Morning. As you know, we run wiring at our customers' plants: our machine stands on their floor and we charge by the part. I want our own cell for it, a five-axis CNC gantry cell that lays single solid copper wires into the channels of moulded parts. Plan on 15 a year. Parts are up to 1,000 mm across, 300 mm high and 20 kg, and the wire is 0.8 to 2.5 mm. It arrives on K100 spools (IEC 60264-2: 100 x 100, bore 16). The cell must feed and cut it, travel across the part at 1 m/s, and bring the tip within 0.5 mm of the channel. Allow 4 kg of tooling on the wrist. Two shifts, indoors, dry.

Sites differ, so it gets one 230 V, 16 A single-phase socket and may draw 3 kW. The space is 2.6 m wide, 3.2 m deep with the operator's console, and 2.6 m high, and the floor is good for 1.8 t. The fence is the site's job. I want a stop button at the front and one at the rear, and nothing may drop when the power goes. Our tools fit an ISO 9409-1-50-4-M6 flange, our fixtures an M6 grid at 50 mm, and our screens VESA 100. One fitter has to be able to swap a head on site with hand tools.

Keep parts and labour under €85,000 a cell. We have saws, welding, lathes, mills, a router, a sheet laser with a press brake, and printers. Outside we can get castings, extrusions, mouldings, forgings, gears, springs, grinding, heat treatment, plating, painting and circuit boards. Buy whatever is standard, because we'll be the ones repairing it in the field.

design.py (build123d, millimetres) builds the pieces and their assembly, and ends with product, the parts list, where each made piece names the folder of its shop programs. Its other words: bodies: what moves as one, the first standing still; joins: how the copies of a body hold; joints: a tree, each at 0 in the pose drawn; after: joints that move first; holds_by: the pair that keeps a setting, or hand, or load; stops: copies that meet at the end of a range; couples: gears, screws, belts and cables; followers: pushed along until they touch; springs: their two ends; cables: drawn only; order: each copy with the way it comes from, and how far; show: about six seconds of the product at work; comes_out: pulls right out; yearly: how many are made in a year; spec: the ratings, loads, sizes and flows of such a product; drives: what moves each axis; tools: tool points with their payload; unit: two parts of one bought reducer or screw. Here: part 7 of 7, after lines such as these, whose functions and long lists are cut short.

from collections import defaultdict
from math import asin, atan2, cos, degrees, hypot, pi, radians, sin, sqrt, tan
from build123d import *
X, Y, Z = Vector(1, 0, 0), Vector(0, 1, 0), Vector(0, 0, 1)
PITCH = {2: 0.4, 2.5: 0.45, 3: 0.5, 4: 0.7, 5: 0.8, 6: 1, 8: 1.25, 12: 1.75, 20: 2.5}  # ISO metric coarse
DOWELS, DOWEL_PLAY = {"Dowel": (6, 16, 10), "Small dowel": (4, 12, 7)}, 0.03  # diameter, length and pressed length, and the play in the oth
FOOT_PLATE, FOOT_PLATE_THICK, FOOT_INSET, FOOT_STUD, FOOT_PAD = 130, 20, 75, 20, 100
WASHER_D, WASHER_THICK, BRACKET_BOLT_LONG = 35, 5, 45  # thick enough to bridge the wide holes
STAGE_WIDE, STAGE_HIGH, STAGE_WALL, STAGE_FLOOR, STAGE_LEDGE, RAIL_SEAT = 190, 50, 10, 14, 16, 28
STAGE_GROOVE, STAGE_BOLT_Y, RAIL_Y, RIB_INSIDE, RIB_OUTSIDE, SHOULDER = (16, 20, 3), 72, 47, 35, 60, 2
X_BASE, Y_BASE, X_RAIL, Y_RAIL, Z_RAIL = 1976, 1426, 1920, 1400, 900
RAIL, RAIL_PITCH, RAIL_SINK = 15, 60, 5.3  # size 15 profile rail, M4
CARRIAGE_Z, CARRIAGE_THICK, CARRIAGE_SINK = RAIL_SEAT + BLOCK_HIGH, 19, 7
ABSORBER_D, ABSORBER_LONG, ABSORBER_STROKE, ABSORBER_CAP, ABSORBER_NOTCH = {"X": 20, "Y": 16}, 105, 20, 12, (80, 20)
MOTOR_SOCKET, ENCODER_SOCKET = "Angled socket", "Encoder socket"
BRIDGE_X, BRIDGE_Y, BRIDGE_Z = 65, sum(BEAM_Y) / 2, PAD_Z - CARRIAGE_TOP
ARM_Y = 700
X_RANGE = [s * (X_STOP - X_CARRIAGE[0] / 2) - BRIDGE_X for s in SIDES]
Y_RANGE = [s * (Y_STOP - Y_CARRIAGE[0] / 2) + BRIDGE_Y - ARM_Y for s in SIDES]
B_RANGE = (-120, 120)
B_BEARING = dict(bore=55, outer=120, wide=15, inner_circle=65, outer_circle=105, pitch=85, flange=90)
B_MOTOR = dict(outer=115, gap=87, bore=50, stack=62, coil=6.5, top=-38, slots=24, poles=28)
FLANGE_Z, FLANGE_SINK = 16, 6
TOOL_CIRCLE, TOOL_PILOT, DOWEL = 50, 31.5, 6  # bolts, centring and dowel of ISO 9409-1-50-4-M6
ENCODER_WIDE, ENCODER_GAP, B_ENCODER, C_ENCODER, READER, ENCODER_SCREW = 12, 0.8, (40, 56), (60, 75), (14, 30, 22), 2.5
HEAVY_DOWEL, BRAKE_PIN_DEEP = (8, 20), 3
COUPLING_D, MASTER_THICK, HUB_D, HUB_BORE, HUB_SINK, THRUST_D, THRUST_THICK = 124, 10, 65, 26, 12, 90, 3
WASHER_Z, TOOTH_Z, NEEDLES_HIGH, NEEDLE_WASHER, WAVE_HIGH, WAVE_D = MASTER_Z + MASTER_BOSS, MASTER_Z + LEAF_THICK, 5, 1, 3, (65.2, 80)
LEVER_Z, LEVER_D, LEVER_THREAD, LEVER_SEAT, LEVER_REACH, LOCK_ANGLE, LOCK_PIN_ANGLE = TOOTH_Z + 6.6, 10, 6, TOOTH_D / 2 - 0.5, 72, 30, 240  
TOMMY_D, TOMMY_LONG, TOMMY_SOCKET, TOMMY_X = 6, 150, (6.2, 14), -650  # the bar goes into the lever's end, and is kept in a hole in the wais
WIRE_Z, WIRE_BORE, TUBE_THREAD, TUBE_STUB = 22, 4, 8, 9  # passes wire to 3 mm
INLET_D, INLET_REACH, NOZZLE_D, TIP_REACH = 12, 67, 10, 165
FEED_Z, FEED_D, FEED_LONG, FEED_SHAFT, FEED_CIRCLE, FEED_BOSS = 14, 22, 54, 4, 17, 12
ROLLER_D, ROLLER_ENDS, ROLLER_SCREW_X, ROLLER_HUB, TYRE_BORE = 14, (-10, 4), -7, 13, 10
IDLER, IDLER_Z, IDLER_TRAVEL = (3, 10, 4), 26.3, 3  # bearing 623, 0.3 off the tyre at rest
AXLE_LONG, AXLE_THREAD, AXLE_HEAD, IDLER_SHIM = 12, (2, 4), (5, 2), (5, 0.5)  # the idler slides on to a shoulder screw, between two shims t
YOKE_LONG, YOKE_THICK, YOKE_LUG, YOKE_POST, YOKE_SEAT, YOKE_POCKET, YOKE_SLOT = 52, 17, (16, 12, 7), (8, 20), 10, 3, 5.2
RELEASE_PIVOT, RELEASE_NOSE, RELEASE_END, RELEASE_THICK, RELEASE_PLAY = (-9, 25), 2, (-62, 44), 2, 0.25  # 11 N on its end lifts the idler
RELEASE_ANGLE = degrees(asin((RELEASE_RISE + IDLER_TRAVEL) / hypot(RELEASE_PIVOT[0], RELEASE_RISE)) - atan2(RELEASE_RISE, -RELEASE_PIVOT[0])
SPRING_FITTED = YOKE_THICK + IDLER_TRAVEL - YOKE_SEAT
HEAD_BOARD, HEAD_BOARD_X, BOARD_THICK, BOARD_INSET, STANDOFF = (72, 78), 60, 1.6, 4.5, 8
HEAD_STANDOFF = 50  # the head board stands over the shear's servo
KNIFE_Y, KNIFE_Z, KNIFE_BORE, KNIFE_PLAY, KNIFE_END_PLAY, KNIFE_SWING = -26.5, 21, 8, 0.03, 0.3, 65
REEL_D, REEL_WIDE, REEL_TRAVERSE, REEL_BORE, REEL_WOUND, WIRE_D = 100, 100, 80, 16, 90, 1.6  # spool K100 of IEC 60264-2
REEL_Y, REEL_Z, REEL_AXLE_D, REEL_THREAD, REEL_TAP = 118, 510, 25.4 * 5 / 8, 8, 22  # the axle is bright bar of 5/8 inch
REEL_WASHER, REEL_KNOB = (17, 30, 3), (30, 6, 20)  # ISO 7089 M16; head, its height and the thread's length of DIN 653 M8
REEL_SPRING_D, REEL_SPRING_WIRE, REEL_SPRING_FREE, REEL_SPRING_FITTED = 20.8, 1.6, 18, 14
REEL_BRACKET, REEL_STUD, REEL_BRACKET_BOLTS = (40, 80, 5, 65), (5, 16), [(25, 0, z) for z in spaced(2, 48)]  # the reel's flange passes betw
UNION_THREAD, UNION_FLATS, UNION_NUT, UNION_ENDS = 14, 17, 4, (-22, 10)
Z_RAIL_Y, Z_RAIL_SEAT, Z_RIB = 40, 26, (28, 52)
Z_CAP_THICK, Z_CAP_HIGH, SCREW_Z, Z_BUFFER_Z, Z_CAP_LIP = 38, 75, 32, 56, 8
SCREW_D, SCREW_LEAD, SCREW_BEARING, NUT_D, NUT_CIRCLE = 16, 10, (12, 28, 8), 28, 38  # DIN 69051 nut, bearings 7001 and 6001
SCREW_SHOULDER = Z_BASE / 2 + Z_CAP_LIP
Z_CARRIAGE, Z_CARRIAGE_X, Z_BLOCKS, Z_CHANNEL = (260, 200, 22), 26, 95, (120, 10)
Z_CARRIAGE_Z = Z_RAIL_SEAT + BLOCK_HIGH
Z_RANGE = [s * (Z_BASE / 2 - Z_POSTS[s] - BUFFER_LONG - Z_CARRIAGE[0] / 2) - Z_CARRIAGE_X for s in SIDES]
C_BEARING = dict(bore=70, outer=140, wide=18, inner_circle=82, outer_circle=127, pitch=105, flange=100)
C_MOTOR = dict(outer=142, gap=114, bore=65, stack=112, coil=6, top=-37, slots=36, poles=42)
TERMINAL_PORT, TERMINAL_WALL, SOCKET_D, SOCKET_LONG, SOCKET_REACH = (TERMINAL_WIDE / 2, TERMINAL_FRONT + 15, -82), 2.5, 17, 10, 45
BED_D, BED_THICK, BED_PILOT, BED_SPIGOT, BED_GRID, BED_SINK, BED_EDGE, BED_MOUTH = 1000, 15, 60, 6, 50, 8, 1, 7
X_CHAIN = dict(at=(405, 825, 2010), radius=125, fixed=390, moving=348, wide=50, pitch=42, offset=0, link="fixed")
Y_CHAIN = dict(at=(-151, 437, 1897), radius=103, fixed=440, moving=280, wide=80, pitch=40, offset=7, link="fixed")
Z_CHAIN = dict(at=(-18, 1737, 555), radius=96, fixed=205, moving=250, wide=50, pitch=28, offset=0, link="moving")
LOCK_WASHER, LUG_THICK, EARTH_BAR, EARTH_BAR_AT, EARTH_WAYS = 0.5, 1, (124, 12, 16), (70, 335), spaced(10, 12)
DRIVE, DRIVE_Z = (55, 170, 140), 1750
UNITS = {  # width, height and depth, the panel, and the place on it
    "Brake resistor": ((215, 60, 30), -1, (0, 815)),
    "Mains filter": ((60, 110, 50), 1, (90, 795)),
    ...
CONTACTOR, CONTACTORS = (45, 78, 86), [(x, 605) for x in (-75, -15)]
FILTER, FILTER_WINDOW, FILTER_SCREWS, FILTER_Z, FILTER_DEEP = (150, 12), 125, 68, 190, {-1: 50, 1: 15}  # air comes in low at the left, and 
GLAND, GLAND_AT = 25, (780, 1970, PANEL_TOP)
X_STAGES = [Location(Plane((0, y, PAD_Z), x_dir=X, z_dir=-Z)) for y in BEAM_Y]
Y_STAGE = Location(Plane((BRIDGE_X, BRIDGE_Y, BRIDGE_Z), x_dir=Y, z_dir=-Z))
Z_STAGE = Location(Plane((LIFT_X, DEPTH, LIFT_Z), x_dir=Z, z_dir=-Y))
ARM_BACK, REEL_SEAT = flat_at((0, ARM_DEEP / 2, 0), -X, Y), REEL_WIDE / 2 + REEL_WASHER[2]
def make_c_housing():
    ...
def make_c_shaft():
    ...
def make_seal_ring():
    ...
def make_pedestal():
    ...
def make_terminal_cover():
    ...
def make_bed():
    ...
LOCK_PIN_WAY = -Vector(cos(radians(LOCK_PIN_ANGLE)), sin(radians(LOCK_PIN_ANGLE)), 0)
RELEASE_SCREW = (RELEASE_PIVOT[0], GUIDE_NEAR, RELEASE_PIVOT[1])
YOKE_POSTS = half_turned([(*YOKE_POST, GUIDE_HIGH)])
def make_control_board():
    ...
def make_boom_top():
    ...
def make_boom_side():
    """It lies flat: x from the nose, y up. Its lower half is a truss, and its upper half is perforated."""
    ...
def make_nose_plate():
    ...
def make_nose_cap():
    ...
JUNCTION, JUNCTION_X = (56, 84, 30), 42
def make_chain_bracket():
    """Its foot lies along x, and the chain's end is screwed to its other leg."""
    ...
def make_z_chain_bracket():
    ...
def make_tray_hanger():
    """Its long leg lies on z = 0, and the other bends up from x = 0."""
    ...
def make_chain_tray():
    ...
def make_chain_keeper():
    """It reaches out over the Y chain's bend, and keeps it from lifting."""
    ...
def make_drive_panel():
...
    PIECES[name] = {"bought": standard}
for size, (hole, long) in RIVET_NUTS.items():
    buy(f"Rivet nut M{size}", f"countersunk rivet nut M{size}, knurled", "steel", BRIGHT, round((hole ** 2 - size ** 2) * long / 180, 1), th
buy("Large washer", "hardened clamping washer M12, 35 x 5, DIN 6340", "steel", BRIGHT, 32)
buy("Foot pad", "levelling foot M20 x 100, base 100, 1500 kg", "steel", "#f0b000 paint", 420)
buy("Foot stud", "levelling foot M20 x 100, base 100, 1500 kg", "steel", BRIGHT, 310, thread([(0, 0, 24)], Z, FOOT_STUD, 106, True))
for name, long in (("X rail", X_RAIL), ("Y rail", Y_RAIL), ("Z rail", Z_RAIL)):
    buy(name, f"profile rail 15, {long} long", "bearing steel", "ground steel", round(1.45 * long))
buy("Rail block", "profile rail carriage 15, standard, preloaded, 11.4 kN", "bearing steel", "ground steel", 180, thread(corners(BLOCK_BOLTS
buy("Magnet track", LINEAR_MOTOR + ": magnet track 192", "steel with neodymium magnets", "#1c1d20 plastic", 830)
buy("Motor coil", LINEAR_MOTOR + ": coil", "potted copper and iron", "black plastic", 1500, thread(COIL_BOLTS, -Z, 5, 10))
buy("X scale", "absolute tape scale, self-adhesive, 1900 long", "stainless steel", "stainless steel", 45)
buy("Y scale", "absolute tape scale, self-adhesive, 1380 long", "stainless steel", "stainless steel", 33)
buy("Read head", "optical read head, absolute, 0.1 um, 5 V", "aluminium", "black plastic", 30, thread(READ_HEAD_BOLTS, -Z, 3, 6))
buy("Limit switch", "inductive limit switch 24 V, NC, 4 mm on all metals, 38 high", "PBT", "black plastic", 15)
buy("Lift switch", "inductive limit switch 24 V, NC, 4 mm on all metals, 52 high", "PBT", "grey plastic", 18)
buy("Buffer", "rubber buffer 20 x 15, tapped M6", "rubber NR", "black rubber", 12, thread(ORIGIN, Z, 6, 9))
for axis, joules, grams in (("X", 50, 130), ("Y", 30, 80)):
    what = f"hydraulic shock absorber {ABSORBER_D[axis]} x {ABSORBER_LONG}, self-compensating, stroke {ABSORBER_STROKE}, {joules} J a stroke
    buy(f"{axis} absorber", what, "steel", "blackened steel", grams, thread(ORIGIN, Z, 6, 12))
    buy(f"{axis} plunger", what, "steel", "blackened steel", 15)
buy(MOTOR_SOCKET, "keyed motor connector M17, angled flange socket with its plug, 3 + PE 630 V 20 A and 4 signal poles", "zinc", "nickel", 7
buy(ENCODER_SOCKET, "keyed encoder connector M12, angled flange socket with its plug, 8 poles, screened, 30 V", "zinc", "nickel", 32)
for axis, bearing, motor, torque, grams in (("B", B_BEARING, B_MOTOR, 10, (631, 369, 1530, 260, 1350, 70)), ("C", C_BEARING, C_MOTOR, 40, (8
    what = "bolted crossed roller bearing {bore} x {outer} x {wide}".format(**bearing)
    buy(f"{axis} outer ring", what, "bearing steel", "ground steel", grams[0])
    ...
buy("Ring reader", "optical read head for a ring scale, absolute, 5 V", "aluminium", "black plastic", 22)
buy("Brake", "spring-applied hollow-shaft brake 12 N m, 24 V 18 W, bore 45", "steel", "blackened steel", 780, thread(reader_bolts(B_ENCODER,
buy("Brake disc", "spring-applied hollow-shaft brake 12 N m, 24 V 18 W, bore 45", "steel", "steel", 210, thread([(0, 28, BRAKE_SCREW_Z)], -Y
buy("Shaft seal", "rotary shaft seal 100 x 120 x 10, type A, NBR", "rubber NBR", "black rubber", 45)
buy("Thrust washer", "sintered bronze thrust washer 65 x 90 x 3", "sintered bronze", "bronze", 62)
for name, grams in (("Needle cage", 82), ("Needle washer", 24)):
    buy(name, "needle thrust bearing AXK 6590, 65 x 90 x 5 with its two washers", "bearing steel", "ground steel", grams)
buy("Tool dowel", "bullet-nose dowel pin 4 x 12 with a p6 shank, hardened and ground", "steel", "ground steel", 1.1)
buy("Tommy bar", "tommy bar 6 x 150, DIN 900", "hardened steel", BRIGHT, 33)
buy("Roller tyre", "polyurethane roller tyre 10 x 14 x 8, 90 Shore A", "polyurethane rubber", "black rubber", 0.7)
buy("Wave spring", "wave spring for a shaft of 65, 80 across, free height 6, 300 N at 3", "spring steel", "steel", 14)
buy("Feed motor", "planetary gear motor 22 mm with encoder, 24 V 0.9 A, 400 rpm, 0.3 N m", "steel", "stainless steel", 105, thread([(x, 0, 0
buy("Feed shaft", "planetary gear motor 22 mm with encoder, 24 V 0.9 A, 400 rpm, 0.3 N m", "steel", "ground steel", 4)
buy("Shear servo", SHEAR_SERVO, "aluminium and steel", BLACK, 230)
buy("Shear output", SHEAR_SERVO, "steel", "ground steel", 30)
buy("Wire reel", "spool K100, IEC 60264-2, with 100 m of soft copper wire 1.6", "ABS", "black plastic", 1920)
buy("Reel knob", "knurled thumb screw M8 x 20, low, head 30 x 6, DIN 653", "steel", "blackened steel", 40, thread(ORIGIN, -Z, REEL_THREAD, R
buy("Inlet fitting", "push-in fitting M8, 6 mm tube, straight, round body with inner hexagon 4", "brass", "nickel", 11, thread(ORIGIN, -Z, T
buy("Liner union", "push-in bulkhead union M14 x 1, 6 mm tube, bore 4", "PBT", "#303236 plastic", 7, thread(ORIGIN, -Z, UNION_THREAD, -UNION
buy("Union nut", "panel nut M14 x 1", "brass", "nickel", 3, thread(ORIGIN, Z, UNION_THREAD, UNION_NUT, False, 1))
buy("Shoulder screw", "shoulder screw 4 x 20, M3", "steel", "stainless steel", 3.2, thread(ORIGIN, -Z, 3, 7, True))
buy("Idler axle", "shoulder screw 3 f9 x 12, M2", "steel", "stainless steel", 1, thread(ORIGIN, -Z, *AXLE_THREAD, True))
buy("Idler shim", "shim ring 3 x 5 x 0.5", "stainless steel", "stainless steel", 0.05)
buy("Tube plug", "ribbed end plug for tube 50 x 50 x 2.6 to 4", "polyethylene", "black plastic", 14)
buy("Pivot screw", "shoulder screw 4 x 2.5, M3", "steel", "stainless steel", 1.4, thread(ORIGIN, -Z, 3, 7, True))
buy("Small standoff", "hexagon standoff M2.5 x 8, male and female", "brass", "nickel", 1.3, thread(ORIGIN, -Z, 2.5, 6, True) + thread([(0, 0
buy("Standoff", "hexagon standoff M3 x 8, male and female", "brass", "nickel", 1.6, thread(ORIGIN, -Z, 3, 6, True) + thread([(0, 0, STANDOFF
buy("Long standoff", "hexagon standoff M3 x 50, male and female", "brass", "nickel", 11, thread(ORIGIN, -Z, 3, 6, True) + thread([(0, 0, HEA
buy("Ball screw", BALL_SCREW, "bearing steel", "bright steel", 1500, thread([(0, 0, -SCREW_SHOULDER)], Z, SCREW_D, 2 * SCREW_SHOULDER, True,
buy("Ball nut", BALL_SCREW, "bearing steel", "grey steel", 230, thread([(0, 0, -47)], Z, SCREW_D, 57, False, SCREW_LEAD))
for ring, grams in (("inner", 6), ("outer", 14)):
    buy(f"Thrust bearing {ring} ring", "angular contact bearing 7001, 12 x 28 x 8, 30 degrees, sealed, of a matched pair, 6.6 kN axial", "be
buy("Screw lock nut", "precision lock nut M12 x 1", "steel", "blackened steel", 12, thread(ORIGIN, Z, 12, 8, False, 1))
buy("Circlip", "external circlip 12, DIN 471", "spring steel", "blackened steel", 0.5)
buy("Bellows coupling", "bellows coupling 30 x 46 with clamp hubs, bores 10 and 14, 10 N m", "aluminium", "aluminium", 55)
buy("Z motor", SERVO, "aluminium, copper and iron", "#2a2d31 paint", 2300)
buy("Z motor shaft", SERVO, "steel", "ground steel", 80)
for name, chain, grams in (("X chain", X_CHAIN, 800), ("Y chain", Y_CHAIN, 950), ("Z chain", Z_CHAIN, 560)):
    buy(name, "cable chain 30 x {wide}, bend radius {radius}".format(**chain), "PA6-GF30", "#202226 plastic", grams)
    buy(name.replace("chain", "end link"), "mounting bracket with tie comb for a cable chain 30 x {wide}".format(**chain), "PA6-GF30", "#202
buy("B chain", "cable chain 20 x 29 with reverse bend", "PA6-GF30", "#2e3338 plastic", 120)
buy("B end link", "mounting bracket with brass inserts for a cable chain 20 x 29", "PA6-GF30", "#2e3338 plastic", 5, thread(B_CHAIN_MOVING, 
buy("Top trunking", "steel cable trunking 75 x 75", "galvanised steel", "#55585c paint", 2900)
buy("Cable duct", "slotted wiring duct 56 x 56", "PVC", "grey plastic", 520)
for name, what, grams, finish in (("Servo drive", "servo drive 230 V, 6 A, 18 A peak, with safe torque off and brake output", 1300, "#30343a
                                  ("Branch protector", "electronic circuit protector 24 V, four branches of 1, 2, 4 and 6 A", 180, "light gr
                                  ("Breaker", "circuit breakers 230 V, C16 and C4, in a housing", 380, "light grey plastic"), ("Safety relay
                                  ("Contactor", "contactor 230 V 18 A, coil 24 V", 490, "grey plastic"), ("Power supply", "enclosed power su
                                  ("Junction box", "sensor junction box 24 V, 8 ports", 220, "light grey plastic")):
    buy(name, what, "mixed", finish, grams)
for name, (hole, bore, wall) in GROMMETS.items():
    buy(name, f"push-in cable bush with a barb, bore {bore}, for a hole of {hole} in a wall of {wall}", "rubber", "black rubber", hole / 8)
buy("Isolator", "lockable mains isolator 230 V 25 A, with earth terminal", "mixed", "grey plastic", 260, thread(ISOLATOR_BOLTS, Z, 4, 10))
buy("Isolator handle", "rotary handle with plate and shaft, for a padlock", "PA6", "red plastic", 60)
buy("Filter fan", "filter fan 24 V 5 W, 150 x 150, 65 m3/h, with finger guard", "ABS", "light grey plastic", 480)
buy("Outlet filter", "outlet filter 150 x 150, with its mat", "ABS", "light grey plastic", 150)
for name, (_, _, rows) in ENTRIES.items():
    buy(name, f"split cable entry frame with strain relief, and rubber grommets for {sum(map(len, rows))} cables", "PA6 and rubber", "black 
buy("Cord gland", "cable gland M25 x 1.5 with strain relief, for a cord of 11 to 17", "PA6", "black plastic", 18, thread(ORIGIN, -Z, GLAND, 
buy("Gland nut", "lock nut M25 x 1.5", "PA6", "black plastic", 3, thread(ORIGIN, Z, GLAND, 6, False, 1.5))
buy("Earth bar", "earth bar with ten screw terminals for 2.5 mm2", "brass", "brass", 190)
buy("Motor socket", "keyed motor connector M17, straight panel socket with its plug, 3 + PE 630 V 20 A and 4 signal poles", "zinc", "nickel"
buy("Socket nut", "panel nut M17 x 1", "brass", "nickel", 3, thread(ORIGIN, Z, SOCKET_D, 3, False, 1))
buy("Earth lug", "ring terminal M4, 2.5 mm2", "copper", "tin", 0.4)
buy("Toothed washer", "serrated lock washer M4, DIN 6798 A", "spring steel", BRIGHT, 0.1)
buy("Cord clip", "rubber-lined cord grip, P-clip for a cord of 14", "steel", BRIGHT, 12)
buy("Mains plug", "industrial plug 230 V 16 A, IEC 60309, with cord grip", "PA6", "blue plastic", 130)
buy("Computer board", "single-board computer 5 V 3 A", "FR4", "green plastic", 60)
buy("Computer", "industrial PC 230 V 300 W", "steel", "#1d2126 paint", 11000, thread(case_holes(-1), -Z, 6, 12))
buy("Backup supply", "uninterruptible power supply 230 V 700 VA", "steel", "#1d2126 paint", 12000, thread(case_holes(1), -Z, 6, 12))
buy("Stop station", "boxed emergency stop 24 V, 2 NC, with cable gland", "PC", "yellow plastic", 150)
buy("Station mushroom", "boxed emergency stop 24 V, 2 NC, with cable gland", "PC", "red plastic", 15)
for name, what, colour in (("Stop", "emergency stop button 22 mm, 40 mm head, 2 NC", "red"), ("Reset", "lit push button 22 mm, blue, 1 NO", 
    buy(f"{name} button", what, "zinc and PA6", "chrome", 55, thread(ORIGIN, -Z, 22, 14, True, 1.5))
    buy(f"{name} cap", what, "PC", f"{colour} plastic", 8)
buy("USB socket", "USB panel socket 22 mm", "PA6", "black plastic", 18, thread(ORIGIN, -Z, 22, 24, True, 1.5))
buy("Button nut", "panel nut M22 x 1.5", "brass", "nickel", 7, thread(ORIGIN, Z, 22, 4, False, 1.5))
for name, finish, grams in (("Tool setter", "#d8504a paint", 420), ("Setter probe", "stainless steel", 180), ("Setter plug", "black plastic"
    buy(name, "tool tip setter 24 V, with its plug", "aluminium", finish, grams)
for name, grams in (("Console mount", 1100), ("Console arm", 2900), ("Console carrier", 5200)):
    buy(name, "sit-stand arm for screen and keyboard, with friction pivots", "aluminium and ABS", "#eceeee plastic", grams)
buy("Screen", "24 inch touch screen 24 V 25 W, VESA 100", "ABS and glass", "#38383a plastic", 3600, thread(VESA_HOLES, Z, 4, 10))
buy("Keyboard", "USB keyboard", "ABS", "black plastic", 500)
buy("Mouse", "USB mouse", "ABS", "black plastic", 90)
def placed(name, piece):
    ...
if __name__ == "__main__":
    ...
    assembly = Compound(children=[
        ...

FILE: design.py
        *placed("Boom top", make_boom_top()),  # Boom top
        *placed("Boom side", make_boom_side()),  # Boom side
        *placed("Nose plate", make_nose_plate()),  # Nose plate
        *placed("Nose cap", make_nose_cap()),  # Nose cap
        *placed("C housing", make_c_housing()),  # C housing
        *placed("C shaft", make_c_shaft()),  # C shaft
        *placed("Seal ring", make_seal_ring()),  # Seal ring
        *placed("Pedestal", make_pedestal()),  # Pedestal
        *placed("Terminal cover", make_terminal_cover()),  # Terminal cover
        *placed("Bed", make_bed()),  # Bed
        *placed("Drive panel", make_drive_panel()),  # Drive panel
        *placed("Mains panel", make_mains_panel()),  # Mains panel
        *placed("Centre panel", make_centre_panel()),  # Centre panel
        *placed("Cabinet floor", make_cabinet_floor()),  # Cabinet floor
        *placed("Cabinet roof", make_cabinet_roof()),  # Cabinet roof
        *placed("Fan wall", make_fan_wall()),  # Fan wall
        *placed("Isolator wall", make_isolator_wall()),  # Isolator wall
        *placed("Cabinet cover", make_cabinet_cover()),  # Cabinet cover
        *placed("Control board", make_control_board()),  # Control board
        *placed("Hanger rail", make_hanger_rail()),  # Hanger rail
        *placed("Chain bracket", make_chain_bracket()),  # Chain bracket
        *placed("Tray hanger", make_tray_hanger()),  # Tray hanger
        *placed("Chain tray", make_chain_tray()),  # Chain tray
        *placed("Chain keeper", make_chain_keeper()),  # Chain keeper
        *placed("Z chain bracket", make_z_chain_bracket()),  # Z chain bracket
        *placed("Button box", make_button_box()),  # Button box
        *placed("Box back", make_box_back()),  # Box back
        *placed("Rivet nut M8", make_rivet_nut(8)),  # Rivet nut M8
        *placed("Rivet nut M6", make_rivet_nut(6)),  # Rivet nut M6
        *placed("Rivet nut M12", make_rivet_nut(12)),  # Rivet nut M12
        *placed("Rivet nut M5", make_rivet_nut(5)),  # Rivet nut M5
        *placed("Earth lug", make_ring(4.3, 9, 0, LUG_THICK)),  # Earth lug
        *placed("Toothed washer", make_ring(4.3, 8, 0, LOCK_WASHER)),  # Toothed washer
        *placed("Earth bar", make_earth_bar()),  # Earth bar
        *placed("Tube plug", make_tube_plug()),  # Tube plug
        *placed("Foot pad", make_foot_pad()),  # Foot pad
        *placed("Foot stud", make_foot_stud()),  # Foot stud
        *placed("Foot nut", make_nut(FOOT_STUD, 30, 18)),  # Foot nut
        *placed("Large washer", make_ring(13, WASHER_D, 0, WASHER_THICK)),  # Large washer
        *placed("X rail", make_rail(X_RAIL)),  # X rail
        *placed("Magnet track", make_magnet_track()),  # Magnet track
        *placed("X scale", make_scale(X_RAIL - 20)),  # X scale
        *placed("Rail block", make_rail_block()),  # Rail block
        *placed("Motor coil", make_motor_coil()),  # Motor coil
        *placed("Read head", make_read_head()),  # Read head
        *placed("X absorber", make_absorber(ABSORBER_D["X"])),  # X absorber
        *placed("X plunger", make_plunger()),  # X plunger
        *placed("Y absorber", make_absorber(ABSORBER_D["Y"])),  # Y absorber
        *placed("Y plunger", make_plunger()),  # Y plunger
        *placed("Angled socket", make_angled_socket(MOTOR_SOCKET)),  # Angled socket
        *placed("Encoder socket", make_angled_socket(ENCODER_SOCKET)),  # Encoder socket
        *placed("Buffer", make_buffer()),  # Buffer
        *placed("Limit switch", make_switch(CARRIAGE_Z - STAGE_LEDGE - 2)),  # Limit switch
        *placed("Y rail", make_rail(Y_RAIL)),  # Y rail
        *placed("Y scale", make_scale(Y_RAIL - 20)),  # Y scale
        *placed("B stator", make_stator(B_MOTOR)),  # B stator
        *placed("B windings", make_windings(B_MOTOR)),  # B windings
        *placed("B outer ring", make_outer_ring(B_BEARING)),  # B outer ring
        *placed("B inner ring", make_inner_ring(B_BEARING)),  # B inner ring
        *placed("B rotor", make_rotor(B_MOTOR)),  # B rotor
        *placed("Brake", make_brake_body()),  # Brake
        *placed("Brake disc", make_brake_disc()),  # Brake disc
        *placed("B encoder ring", make_encoder_ring(B_ENCODER)),  # B encoder ring
        *placed("Ring reader", make_ring_reader()),  # Ring reader
        *placed("Cover grommet", make_grommet(*GROMMETS["Cover grommet"])),  # Cover grommet
        *placed("Arm grommet", make_grommet(*GROMMETS["Arm grommet"])),  # Arm grommet
        *placed("Side grommet", make_grommet(*GROMMETS["Side grommet"])),  # Side grommet
        *placed("Heavy dowel", make_pin(*HEAVY_DOWEL)),  # Heavy dowel
        *placed("Tool dowel", make_bullet_pin()),  # Tool dowel
        *placed("Flange dowel", make_pin(DOWEL, 12)),  # Flange dowel
        *placed("Dowel", make_pin(*DOWELS["Dowel"][:2])),  # Dowel
        *placed("Small dowel", make_pin(*DOWELS["Small dowel"][:2])),  # Small dowel
        *placed("Wave spring", make_ring(*WAVE_D, 0, WAVE_HIGH)),  # Wave spring
        *placed("Thrust washer", make_ring(HUB_D, THRUST_D, 0, THRUST_THICK)),  # Thrust washer
        *placed("Needle cage", make_ring(HUB_D, THRUST_D, 0, NEEDLES_HIGH - NEEDLE_WASHER)),  # Needle cage
        *placed("Needle washer", make_ring(HUB_D, THRUST_D, 0, NEEDLE_WASHER)),  # Needle washer
        *placed("Tommy bar", make_pin(TOMMY_D, TOMMY_LONG)),  # Tommy bar
        *placed("B chain", make_b_chain()),  # B chain
        *placed("B end link", make_b_end_link()),  # B end link
        *placed("Feed motor", make_feed_motor()),  # Feed motor
        *placed("Feed shaft", make_feed_shaft()),  # Feed shaft
        *placed("Roller tyre", make_ring(TYRE_BORE, ROLLER_D, -ROLLER_ENDS[1], ROLLER_ENDS[1])),  # Roller tyre
        *placed("Idler inner ring", make_ring(IDLER[0], 5.2, 0, IDLER[2])),  # Idler inner ring
        *placed("Idler outer ring", make_ring(5.24, IDLER[1], 0, IDLER[2])),  # Idler outer ring
        *placed("Idler axle", make_idler_axle()),  # Idler axle
        *placed("Idler shim", make_ring(IDLER[0], IDLER_SHIM[0], 0, IDLER_SHIM[1])),  # Idler shim
        *placed("Shoulder screw", make_shoulder_screw(YOKE_THICK + IDLER_TRAVEL)),  # Shoulder screw
        *placed("Pivot screw", make_shoulder_screw(RELEASE_THICK + 2 * RELEASE_PLAY)),  # Pivot screw
        *placed("Shear servo", make_shear_servo()),  # Shear servo
        *placed("Shear output", make_shear_output()),  # Shear output
        *placed("Wire reel", make_wire_reel()),  # Wire reel
        *placed("Reel washer", make_ring(*REEL_WASHER[:2], 0, REEL_WASHER[2])),  # Reel washer
        *placed("Reel stud", make_pin(*REEL_STUD)),  # Reel stud
        *placed("Reel nut", make_nut(5, 8, 6.2)),  # Reel nut
        *placed("Axle screw, thread lock", make_cap_screw(REEL_THREAD, 20)),  # Axle screw, thread lock
        *placed("Reel knob", make_reel_knob()),  # Reel knob
        *placed("Inlet fitting", make_inlet_fitting()),  # Inlet fitting
        *placed("Liner union", make_liner_union()),  # Liner union
        *placed("Union nut", make_nut(UNION_THREAD, UNION_FLATS, UNION_NUT)),  # Union nut
        *placed("Standoff", make_standoff(3, 5.5, STANDOFF, 6, 6)),  # Standoff
        *placed("Long standoff", make_standoff(3, 5.5, HEAD_STANDOFF, 6, 6)),  # Long standoff
        *placed("Small standoff", make_standoff(2.5, 5, STANDOFF, 6, 6)),  # Small standoff
        *placed("Z rail", make_rail(Z_RAIL)),  # Z rail
        *placed("Ball screw", make_ball_screw()),  # Ball screw
        *placed("Ball nut", make_ball_nut()),  # Ball nut
        *placed("Thrust bearing outer ring", make_ring(17.04, SCREW_BEARING[1], 0, BEARING_WIDE)),  # Thrust bearing outer ring
        *placed("Thrust bearing inner ring", make_ring(SCREW_BEARING[0], 17, 0, BEARING_WIDE)),  # Thrust bearing inner ring
        *placed("Floating bearing outer ring", make_ring(17.04, SCREW_BEARING[1], 0, BEARING_WIDE)),  # Floating bearing outer ring
        *placed("Floating bearing inner ring", make_ring(SCREW_BEARING[0], 17, 0, BEARING_WIDE)),  # Floating bearing inner ring
        *placed("Circlip", make_ring(11.5, 16, 0, 1)),  # Circlip
        *placed("Screw lock nut", make_nut(12, 17, 8)),  # Screw lock nut
        *placed("Bellows coupling", make_coupling()),  # Bellows coupling
        *placed("Z motor", make_servo_motor()),  # Z motor
        *placed("Z motor shaft", make_servo_shaft()),  # Z motor shaft
        *placed("Lift switch", make_switch(Z_CARRIAGE_Z - 2)),  # Lift switch
        *placed("C stator", make_stator(C_MOTOR)),  # C stator
        *placed("C windings", make_windings(C_MOTOR)),  # C windings
        *placed("C outer ring", make_outer_ring(C_BEARING)),  # C outer ring
        *placed("C inner ring", make_inner_ring(C_BEARING)),  # C inner ring
        *placed("C rotor", make_rotor(C_MOTOR)),  # C rotor
        *placed("C encoder ring", make_encoder_ring(C_ENCODER)),  # C encoder ring
        *placed("Shaft seal", make_shaft_seal()),  # Shaft seal
        *placed("Motor socket", make_motor_socket()),  # Motor socket
        *placed("Socket nut", make_nut(SOCKET_D, 20, 3)),  # Socket nut
        *placed("Clinch nut M4", make_clinch_nut(4)),  # Clinch nut M4
        *placed("Brake resistor", make_unit(UNITS["Brake resistor"][0])),  # Brake resistor
        *placed("Servo drive", make_unit(DRIVE)),  # Servo drive
        *placed("Isolator", make_isolator()),  # Isolator
        *placed("Isolator handle", make_isolator_handle()),  # Isolator handle
        *placed("Filter fan", make_filter(FILTER_DEEP[-1])),  # Filter fan
        *placed("Outlet filter", make_filter(FILTER_DEEP[1])),  # Outlet filter
        *placed("Roof entry", make_cable_entry("Roof entry")),  # Roof entry
        *placed("Floor entry", make_cable_entry("Floor entry")),  # Floor entry
        *placed("Cord gland", make_cord_gland()),  # Cord gland
        *placed("Gland nut", make_nut(GLAND, 30, 6)),  # Gland nut
        *placed("Mains filter", make_unit(UNITS["Mains filter"][0])),  # Mains filter
        *placed("Breaker", make_unit(UNITS["Breaker"][0])),  # Breaker
        *placed("Branch protector", make_unit(UNITS["Branch protector"][0])),  # Branch protector
        *placed("Safety relay", make_unit(UNITS["Safety relay"][0])),  # Safety relay
        *placed("Power supply", make_unit(UNITS["Power supply"][0])),  # Power supply
        *placed("Contactor", make_unit(CONTACTOR)),  # Contactor
        *placed("Panel grommet", make_grommet(*GROMMETS["Panel grommet"])),  # Panel grommet
        *placed("Clinch nut M3", make_clinch_nut(3)),  # Clinch nut M3
        *placed("Clinch nut M2.5", make_clinch_nut(2.5)),  # Clinch nut M2.5
        *placed("Computer board", make_computer_board()),  # Computer board
        *placed("Cable duct", make_duct()),  # Cable duct
        *placed("Duct nut", make_nut(5, 8, 4.7)),  # Duct nut
        *placed("Computer", make_case(-1)),  # Computer
        *placed("Backup supply", make_case(1)),  # Backup supply
        *placed("Stop station", make_stop_station()),  # Stop station
        *placed("Station mushroom", make_mushroom()),  # Station mushroom
        *placed("Tool setter", make_tool_setter()),  # Tool setter
        *placed("Setter probe", make_setter_probe()),  # Setter probe
        *placed("Setter plug", make_setter_plug()),  # Setter plug
        *placed("Clinch nut M5", make_clinch_nut(5)),  # Clinch nut M5
        *placed("Junction box", make_unit(JUNCTION)),  # Junction box
        *placed("X end link", make_end_link(X_CHAIN)),  # X end link
        *placed("X chain", make_chain(X_CHAIN)),  # X chain
        *placed("Y end link", make_end_link(Y_CHAIN)),  # Y end link
        *placed("Y chain", make_chain(Y_CHAIN)),  # Y chain
        *placed("Z end link", make_end_link(Z_CHAIN)),  # Z end link
        *placed("Z chain", make_chain(Z_CHAIN)),  # Z chain
        *placed("Top trunking", make_trunking()),  # Top trunking
        *placed("Mains plug", make_mains_plug()),  # Mains plug
        *placed("Cord clip", make_cord_clip()),  # Cord clip
        *placed("Post grommet", make_grommet(*GROMMETS["Post grommet"])),  # Post grommet
        *placed("Console mount", make_console_mount()),  # Console mount
        *placed("Console arm", make_console_arm()),  # Console arm
        *placed("Console carrier", make_console_carrier()),  # Console carrier
        *placed("Box insert", make_ring(3, 4, -4, 0)),  # Box insert
        *placed("Stop button", make_button_body()),  # Stop button
        *placed("Stop cap", make_mushroom()),  # Stop cap
        *placed("Button nut", make_nut(22, 25, 4)),  # Button nut
        *placed("Reset button", make_button_body()),  # Reset button
        *placed("Reset cap", make_button_cap()),  # Reset cap
        *placed("Start button", make_button_body()),  # Start button
        *placed("Start cap", make_button_cap()),  # Start cap
        *placed("USB socket", make_usb_socket()),  # USB socket
        *placed("Screen", make_screen()),  # Screen
        *placed("Keyboard", make_keyboard()),  # Keyboard
        *placed("Mouse", make_mouse()),  # Mouse
        *placed("Black screw M3x6", make_button_screw(3, 6)),  # Black screw M3x6
        *placed("Black screw M3x10", make_button_screw(3, 10)),  # Black screw M3x10
        *placed("Black screw M4x10", make_button_screw(4, 10)),  # Black screw M4x10
        *placed("Black screw M4x12", make_button_screw(4, 12)),  # Black screw M4x12
        *placed("Black screw M4x16", make_button_screw(4, 16)),  # Black screw M4x16
        *placed("Black screw M5x12", make_button_screw(5, 12)),  # Black screw M5x12
        *placed("Black screw M5x20", make_button_screw(5, 20)),  # Black screw M5x20
        *placed("Button screw M3x6", make_button_screw(3, 6)),  # Button screw M3x6
        *placed("Button screw M4x8", make_button_screw(4, 8)),  # Button screw M4x8
        *placed("Button screw M4x10", make_button_screw(4, 10)),  # Button screw M4x10
        *placed("Button screw M4x12", make_button_screw(4, 12)),  # Button screw M4x12
        *placed("Button screw M4x16", make_button_screw(4, 16)),  # Button screw M4x16
        *placed("Button screw M5x10", make_button_screw(5, 10)),  # Button screw M5x10
        *placed("Button screw M5x12", make_button_screw(5, 12)),  # Button screw M5x12
        *placed("Button screw M5x16", make_button_screw(5, 16)),  # Button screw M5x16
        *placed("Button screw M6x10", make_button_screw(6, 10)),  # Button screw M6x10
        *placed("Button screw M6x16", make_button_screw(6, 16)),  # Button screw M6x16
        *placed("Button screw M6x20", make_button_screw(6, 20)),  # Button screw M6x20
        *placed("Button screw M6x25", make_button_screw(6, 25)),  # Button screw M6x25
        *placed("Cap screw M2.5x6", make_cap_screw(2.5, 6)),  # Cap screw M2.5x6
        *placed("Cap screw M3x8", make_cap_screw(3, 8)),  # Cap screw M3x8
        *placed("Cap screw M3x10", make_cap_screw(3, 10)),  # Cap screw M3x10
        *placed("Cap screw M3x12", make_cap_screw(3, 12)),  # Cap screw M3x12
        *placed("Cap screw M3x16", make_cap_screw(3, 16)),  # Cap screw M3x16
        *placed("Cap screw M3x25", make_cap_screw(3, 25)),  # Cap screw M3x25
        *placed("Cap screw M3x30", make_cap_screw(3, 30)),  # Cap screw M3x30
        *placed("Cap screw M4x12", make_cap_screw(4, 12)),  # Cap screw M4x12
        *placed("Cap screw M4x16", make_cap_screw(4, 16)),  # Cap screw M4x16
        *placed("Cap screw M4x20", make_cap_screw(4, 20)),  # Cap screw M4x20
        *placed("Cap screw M4x30", make_cap_screw(4, 30)),  # Cap screw M4x30
        *placed("Cap screw M4x45", make_cap_screw(4, 45)),  # Cap screw M4x45
        *placed("Cap screw M5x16", make_cap_screw(5, 16)),  # Cap screw M5x16
        *placed("Cap screw M5x20", make_cap_screw(5, 20)),  # Cap screw M5x20
        *placed("Cap screw M5x30", make_cap_screw(5, 30)),  # Cap screw M5x30
        *placed("Cap screw M6x16", make_cap_screw(6, 16)),  # Cap screw M6x16
        *placed("Cap screw M6x25", make_cap_screw(6, 25)),  # Cap screw M6x25
        *placed("Cap screw M6x30", make_cap_screw(6, 30)),  # Cap screw M6x30
        *placed("Cap screw M6x35", make_cap_screw(6, 35)),  # Cap screw M6x35
        *placed("Cap screw M8x16", make_cap_screw(8, 16)),  # Cap screw M8x16
        *placed("Cap screw M8x20", make_cap_screw(8, 20)),  # Cap screw M8x20
        *placed("Cap screw M8x25", make_cap_screw(8, 25)),  # Cap screw M8x25
        *placed("Cap screw M8x30", make_cap_screw(8, 30)),  # Cap screw M8x30
        *placed("Cap screw M8x35", make_cap_screw(8, 35)),  # Cap screw M8x35
        *placed("Cap screw M8x40", make_cap_screw(8, 40)),  # Cap screw M8x40
        *placed("Gold screw M5x12", make_button_screw(5, 12)),  # Gold screw M5x12
        *placed("Gold screw M5x16", make_button_screw(5, 16)),  # Gold screw M5x16
        *placed("Gold screw M5x25", make_button_screw(5, 25)),  # Gold screw M5x25
        *placed("Hex bolt M12x45", make_hex_bolt()),  # Hex bolt M12x45
        *placed("Set screw M3x5", make_set_screw(3, 5)),  # Set screw M3x5
        *placed("Set screw M4x8", make_set_screw(4, 8)),  # Set screw M4x8
        *placed("Set screw M4x12", make_set_screw(4, 12)),  # Set screw M4x12
        *placed("Set screw M6x12", make_set_screw(6, 12)),  # Set screw M6x12
    ])


ROTARY_SPEED, PIN_FREE, PIN_OUT = 70 * 6, 7 * 360, 19 * 360  # 70 rev/min; seven turns free the lock ring
WIRE_LAID = [round(360 * long / (pi * ROLLER_D)) for long in (270, 640, 1260)]
REEL_TURNED = [round(turn * ROLLER_D / REEL_WOUND) for turn in WIRE_LAID]
product = {
    "name": "Wire-laying gantry cell",
    "yearly": 15,

    "pieces": PIECES,
    "bodies": BODIES,
    "joins": JOINS,
    "joints": [
        {"name": "X", "type": "slide", "on": "frame", "moves": "bridge", "at": point(X_STAGES[0], BRIDGE_X, RAIL_Y, RAIL_SEAT + RAIL / 2), "axis": [1, 0, 0], "range": X_RANGE},
        {"name": "Y", "type": "slide", "on": "bridge", "moves": "arm", "at": point(Y_STAGE, ARM_Y - BRIDGE_Y, RAIL_Y, RAIL_SEAT + RAIL / 2), "axis": [0, 1, 0], "range": Y_RANGE},
        {"name": "B", "type": "hinge", "on": "arm", "moves": "head", "at": point(B_FRAME, 0, 0, -B_BEARING["wide"] / 2), "axis": [0, 1, 0], "range": B_RANGE},
        {"name": "Z", "type": "slide", "on": "frame", "moves": "lift", "at": point(Z_STAGE, Z_CARRIAGE_X, Z_RAIL_Y, Z_RAIL_SEAT + RAIL / 2), "axis": [0, 0, 1], "range": Z_RANGE},  # the bed can rise past the nozzle's tip, for work on a part's flank: only the path keeps the two apart
        {"name": "Z screw", "type": "hinge", "on": "frame", "moves": "screw", "at": point(Z_STAGE, SCREW_SHOULDER, 0, SCREW_Z), "axis": [0, 0, 1]},
        {"name": "C", "type": "hinge", "on": "lift", "moves": "bed", "at": point(C_FRAME, 0, 0, -C_BEARING["wide"] / 2), "axis": [0, 0, 1]},
        {"name": "lock pin", "type": "screw", "on": "head", "moves": "lock pin", "at": point(B_FRAME, *LOCK_PIN), "axis": flange.way(-LOCK_PIN_WAY), "pitch": PITCH[4], "range": [0, PIN_OUT], "comes_out": True},
        {"name": "lock", "type": "hinge", "on": "head", "moves": "lock ring", "at": point(B_FRAME, 0, 0, LEVER_Z), "axis": flange.way(Z), "range": [-LOCK_ANGLE, 0], "after": {"lock pin": PIN_FREE},
         "holds_by": ["Set screw M4x12-1", "Lock ring-1"]},  # as it opens, the ring also sinks by 0.3 on its washer
        {"name": "feed", "type": "hinge", "on": "head", "moves": "roller", "at": point(HEAD, FEED.position.X, 0, FEED_Z), "axis": [1, 0, 0]},
        {"name": "pinch", "type": "slide", "on": "head", "moves": "yoke", "at": point(HEAD, *YOKE_POSTS[0]), "axis": [0, -1, 0], "range": [0, IDLER_TRAVEL]},
        {"name": "release", "type": "hinge", "on": "head", "moves": "release", "at": point(HEAD, *RELEASE_SCREW), "axis": head.way(-Y), "range": [0, RELEASE_ANGLE], "holds_by": "hand"},
        {"name": "idler", "type": "hinge", "on": "yoke", "moves": "idler", "at": point(HEAD, 0, 0, IDLER_Z), "axis": [1, 0, 0]},
        {"name": "shear", "type": "hinge", "on": "head", "moves": "knife", "at": point(HEAD, 0, KNIFE_Y, KNIFE_Z), "axis": [1, 0, 0], "range": [0, KNIFE_SWING]},
        {"name": "reel", "type": "hinge", "on": "arm", "moves": "reel", "at": point(ARM * REEL, 0, 0, 0), "axis": [1, 0, 0], "holds_by": ["Reel washer-2", "Wire reel-1"]},
    ],
    "stops": [{"joint": "pinch", "at": 0, "between": ["Idler yoke-1", "Guide block-1"]}, {"joint": "pinch", "at": IDLER_TRAVEL, "between": ["Idler yoke-1", "Shoulder screw-1"]},
              *[{"joint": "lock", "at": at, "between": ["Lock lever-1", "Leaf ring-1"]} for at in (-LOCK_ANGLE, 0)], {"joint": "release", "at": 0, "between": ["Release lever-1", "Feed plate-1"]}],
    "followers": [{"joint": "pinch", "between": ["Idler yoke-1", "Release lever-1"], "toward": -1}],
    "springs": [{"copy": name, "from": ["head", point(HEAD, x, y, z + SPRING_FITTED)], "to": ["yoke", point(HEAD, x, y, z)]} for name, (x, y, z) in zip(springs, SPRING_SEATS)]
               + [{"copy": "Reel spring-1", "from": ["arm", point(ARM * REEL, 0, 0, REEL_SEAT)], "to": ["arm", point(ARM * REEL, 0, 0, REEL_SEAT + REEL_SPRING_FITTED)]}],
    "couples": [{"follows": "Z screw", "drive": "Z", "ratio": -360 / SCREW_LEAD, "between": ["Ball screw-1", "Ball nut-1"], "unit": True}],
    "drives": [
        {"joint": "X", "by": ["Magnet track-6", "Motor coil-1"], "rated": 400, "peak": 1000, "speed": 1000},
        {"joint": "Y", "by": ["Magnet track-23", "Motor coil-3"], "rated": 200, "peak": 500, "speed": 1000},
        {"joint": "Z", "by": ["Z motor-1", "Z motor shaft-1"], "rated": 1080, "peak": 3200, "speed": 500, "brake": True},  # 1.91 N m x 2 pi x 0.9 / 10 mm; the loaded lift asks 1.2 N m of the brake
        {"joint": "B", "by": ["B stator-1", "B rotor-1"], "rated": 10, "peak": 28, "speed": ROTARY_SPEED, "brake": True},  # a head of 4 kg, 60 off the axis, asks 2.4 N m of the brake's 12
        {"joint": "C", "by": ["C stator-1", "C rotor-1"], "rated": 40, "peak": 112, "speed": ROTARY_SPEED},
        {"joint": "feed", "by": ["Feed motor-1", "Feed shaft-1"], "rated": 0.3, "peak": 0.8, "speed": 400 * 6},  # geared to draw solid copper of 3 mm off the reel
        {"joint": "shear", "by": ["Shear servo-1", "Shear output-1"], "rated": 3, "peak": 9, "speed": 30 * 6},
    ],
    "tools": [{"on": "Nozzle tip-1", "at": point(HEAD, 0, -TIP_REACH, WIRE_Z), "payload_kg": 4}, {"on": "Bed-1", "at": point(C_FRAME, 0, 0, FLANGE_Z + BED_THICK), "payload_kg": 20}],
    # Supply rails. All switchgear, the drives and the control boards are shut in the cabinet
    #   230 V 16 A: mains plug, gland, isolator, filter, breakers. Breaker C16 feeds the six drives through two contactors in series; C4 feeds the 24 V supply and the backup supply, and that the PC.
    #   24 V 14.6 A: from the power supply on 2.5 mm2 to the branch protector, and from that on 0.75 mm2: 6 A to the drives' logic and brakes (on from drive to drive with the DC link),
    #     2 A to the safety relay and the contactors' coils, 4 A to the control board and its switches, and 1 A to the cabinet's fan.
    #   24 V 1 A, 2.4 A peak, for the head: from the control board's Safety plug through the safety relay's instant contacts, back to the board, and out at its Head plug.
    #   The screen has its supply and its signals from the PC, through the console sleeve.
    #   5 V 3 A: from the control board's converter to the computer board. Each encoder has its 5 V from its drive, and the feed motor's from the head board.
    # Drives, 6 A and 18 A peak each, from the left: front X, rear X, Y, B, Z, C. Each has an orange motor cable (4 x 0.75 mm2 and two pairs of 0.25 for thermistor and brake, screened, 10 across)
    #   and a green encoder cable, and both end in keyed plugs: on the three carriages, on the wrist, on the Z motor, and on the C motor's terminal cover and pedestal.
    #   X: trunking, X chain. Y: those and the Y chain. B: those and the arm; its brake's lead joins the socket in the wrist block. Z: through the centre panel. C: centre panel, duct, Z chain, cantilever.
    #   The B and Z brakes hang on their drives' brake outputs. The drives share one DC link and the brake resistor, and take their commands from the control board's bus.
    # Feed motor and its encoder: H-bridge and inputs of the head board, which the blue cable reaches through the X, Y and B chains.
    # Shear servo, with its own driver and encoder: a fused 24 V branch and RS-485 from the head board's Shear plug, on 4 x 0.34 mm2. It cuts while the feed stands, so the head's rail carries one of them at a time.
    # Limit switches of X, Y (by the junction box) and Z, and the tool setter: inputs of the control board.
    # Stop buttons of console and rear post, two channels each, in series: safety relay. It cuts the head's 24 V at once while the drives brake, and 1 s later it drops both contactors
    #   and the drives' safe torque off. Reset and start: console sleeve.
    # Earth: from the cord through the isolator's terminal to the bar, and from that to frame, both side panels, cabinet, filter, 24 V supply, drives, bridge and lift.
    "cables": CABLES,
    "order": ORDER,
    "show": [
        {"move": {"Z": -300, "X": -300, "Y": 258}, "seconds": 1.1},
        {"move": {"X": -230, "Z": -40, "B": -45}, "seconds": 0.9},
        {"move": {"X": 135, "Z": -190, "B": 0, "feed": WIRE_LAID[0], "reel": REEL_TURNED[0]}, "seconds": 1.4},
        {"move": {"Y": 500, "C": 120, "feed": WIRE_LAID[1], "reel": REEL_TURNED[1]}, "seconds": 1.9},
        {"move": {"X": 600, "Y": 258, "Z": -20, "B": 60, "C": 180, "feed": WIRE_LAID[2], "reel": REEL_TURNED[2]}, "seconds": 3.2},
        {"move": {"shear": KNIFE_SWING}, "seconds": 0.6},
        {"move": {"shear": 0, "C": 205}, "seconds": 0.6},
        {"move": {"X": 0, "Y": 0, "Z": 0, "B": 0, "C": 360}, "seconds": 1.2},
    ],
    "spec": {
        "size": [2300, None, 2320],  # the length is 2170 without the console
        "grams": 1450000,
        "volts": 230,
        "watts": 3000,
        "mates": [["Screen-1", "VESA 100"], ["B shaft-1", "PCD 50"]],
    },
}
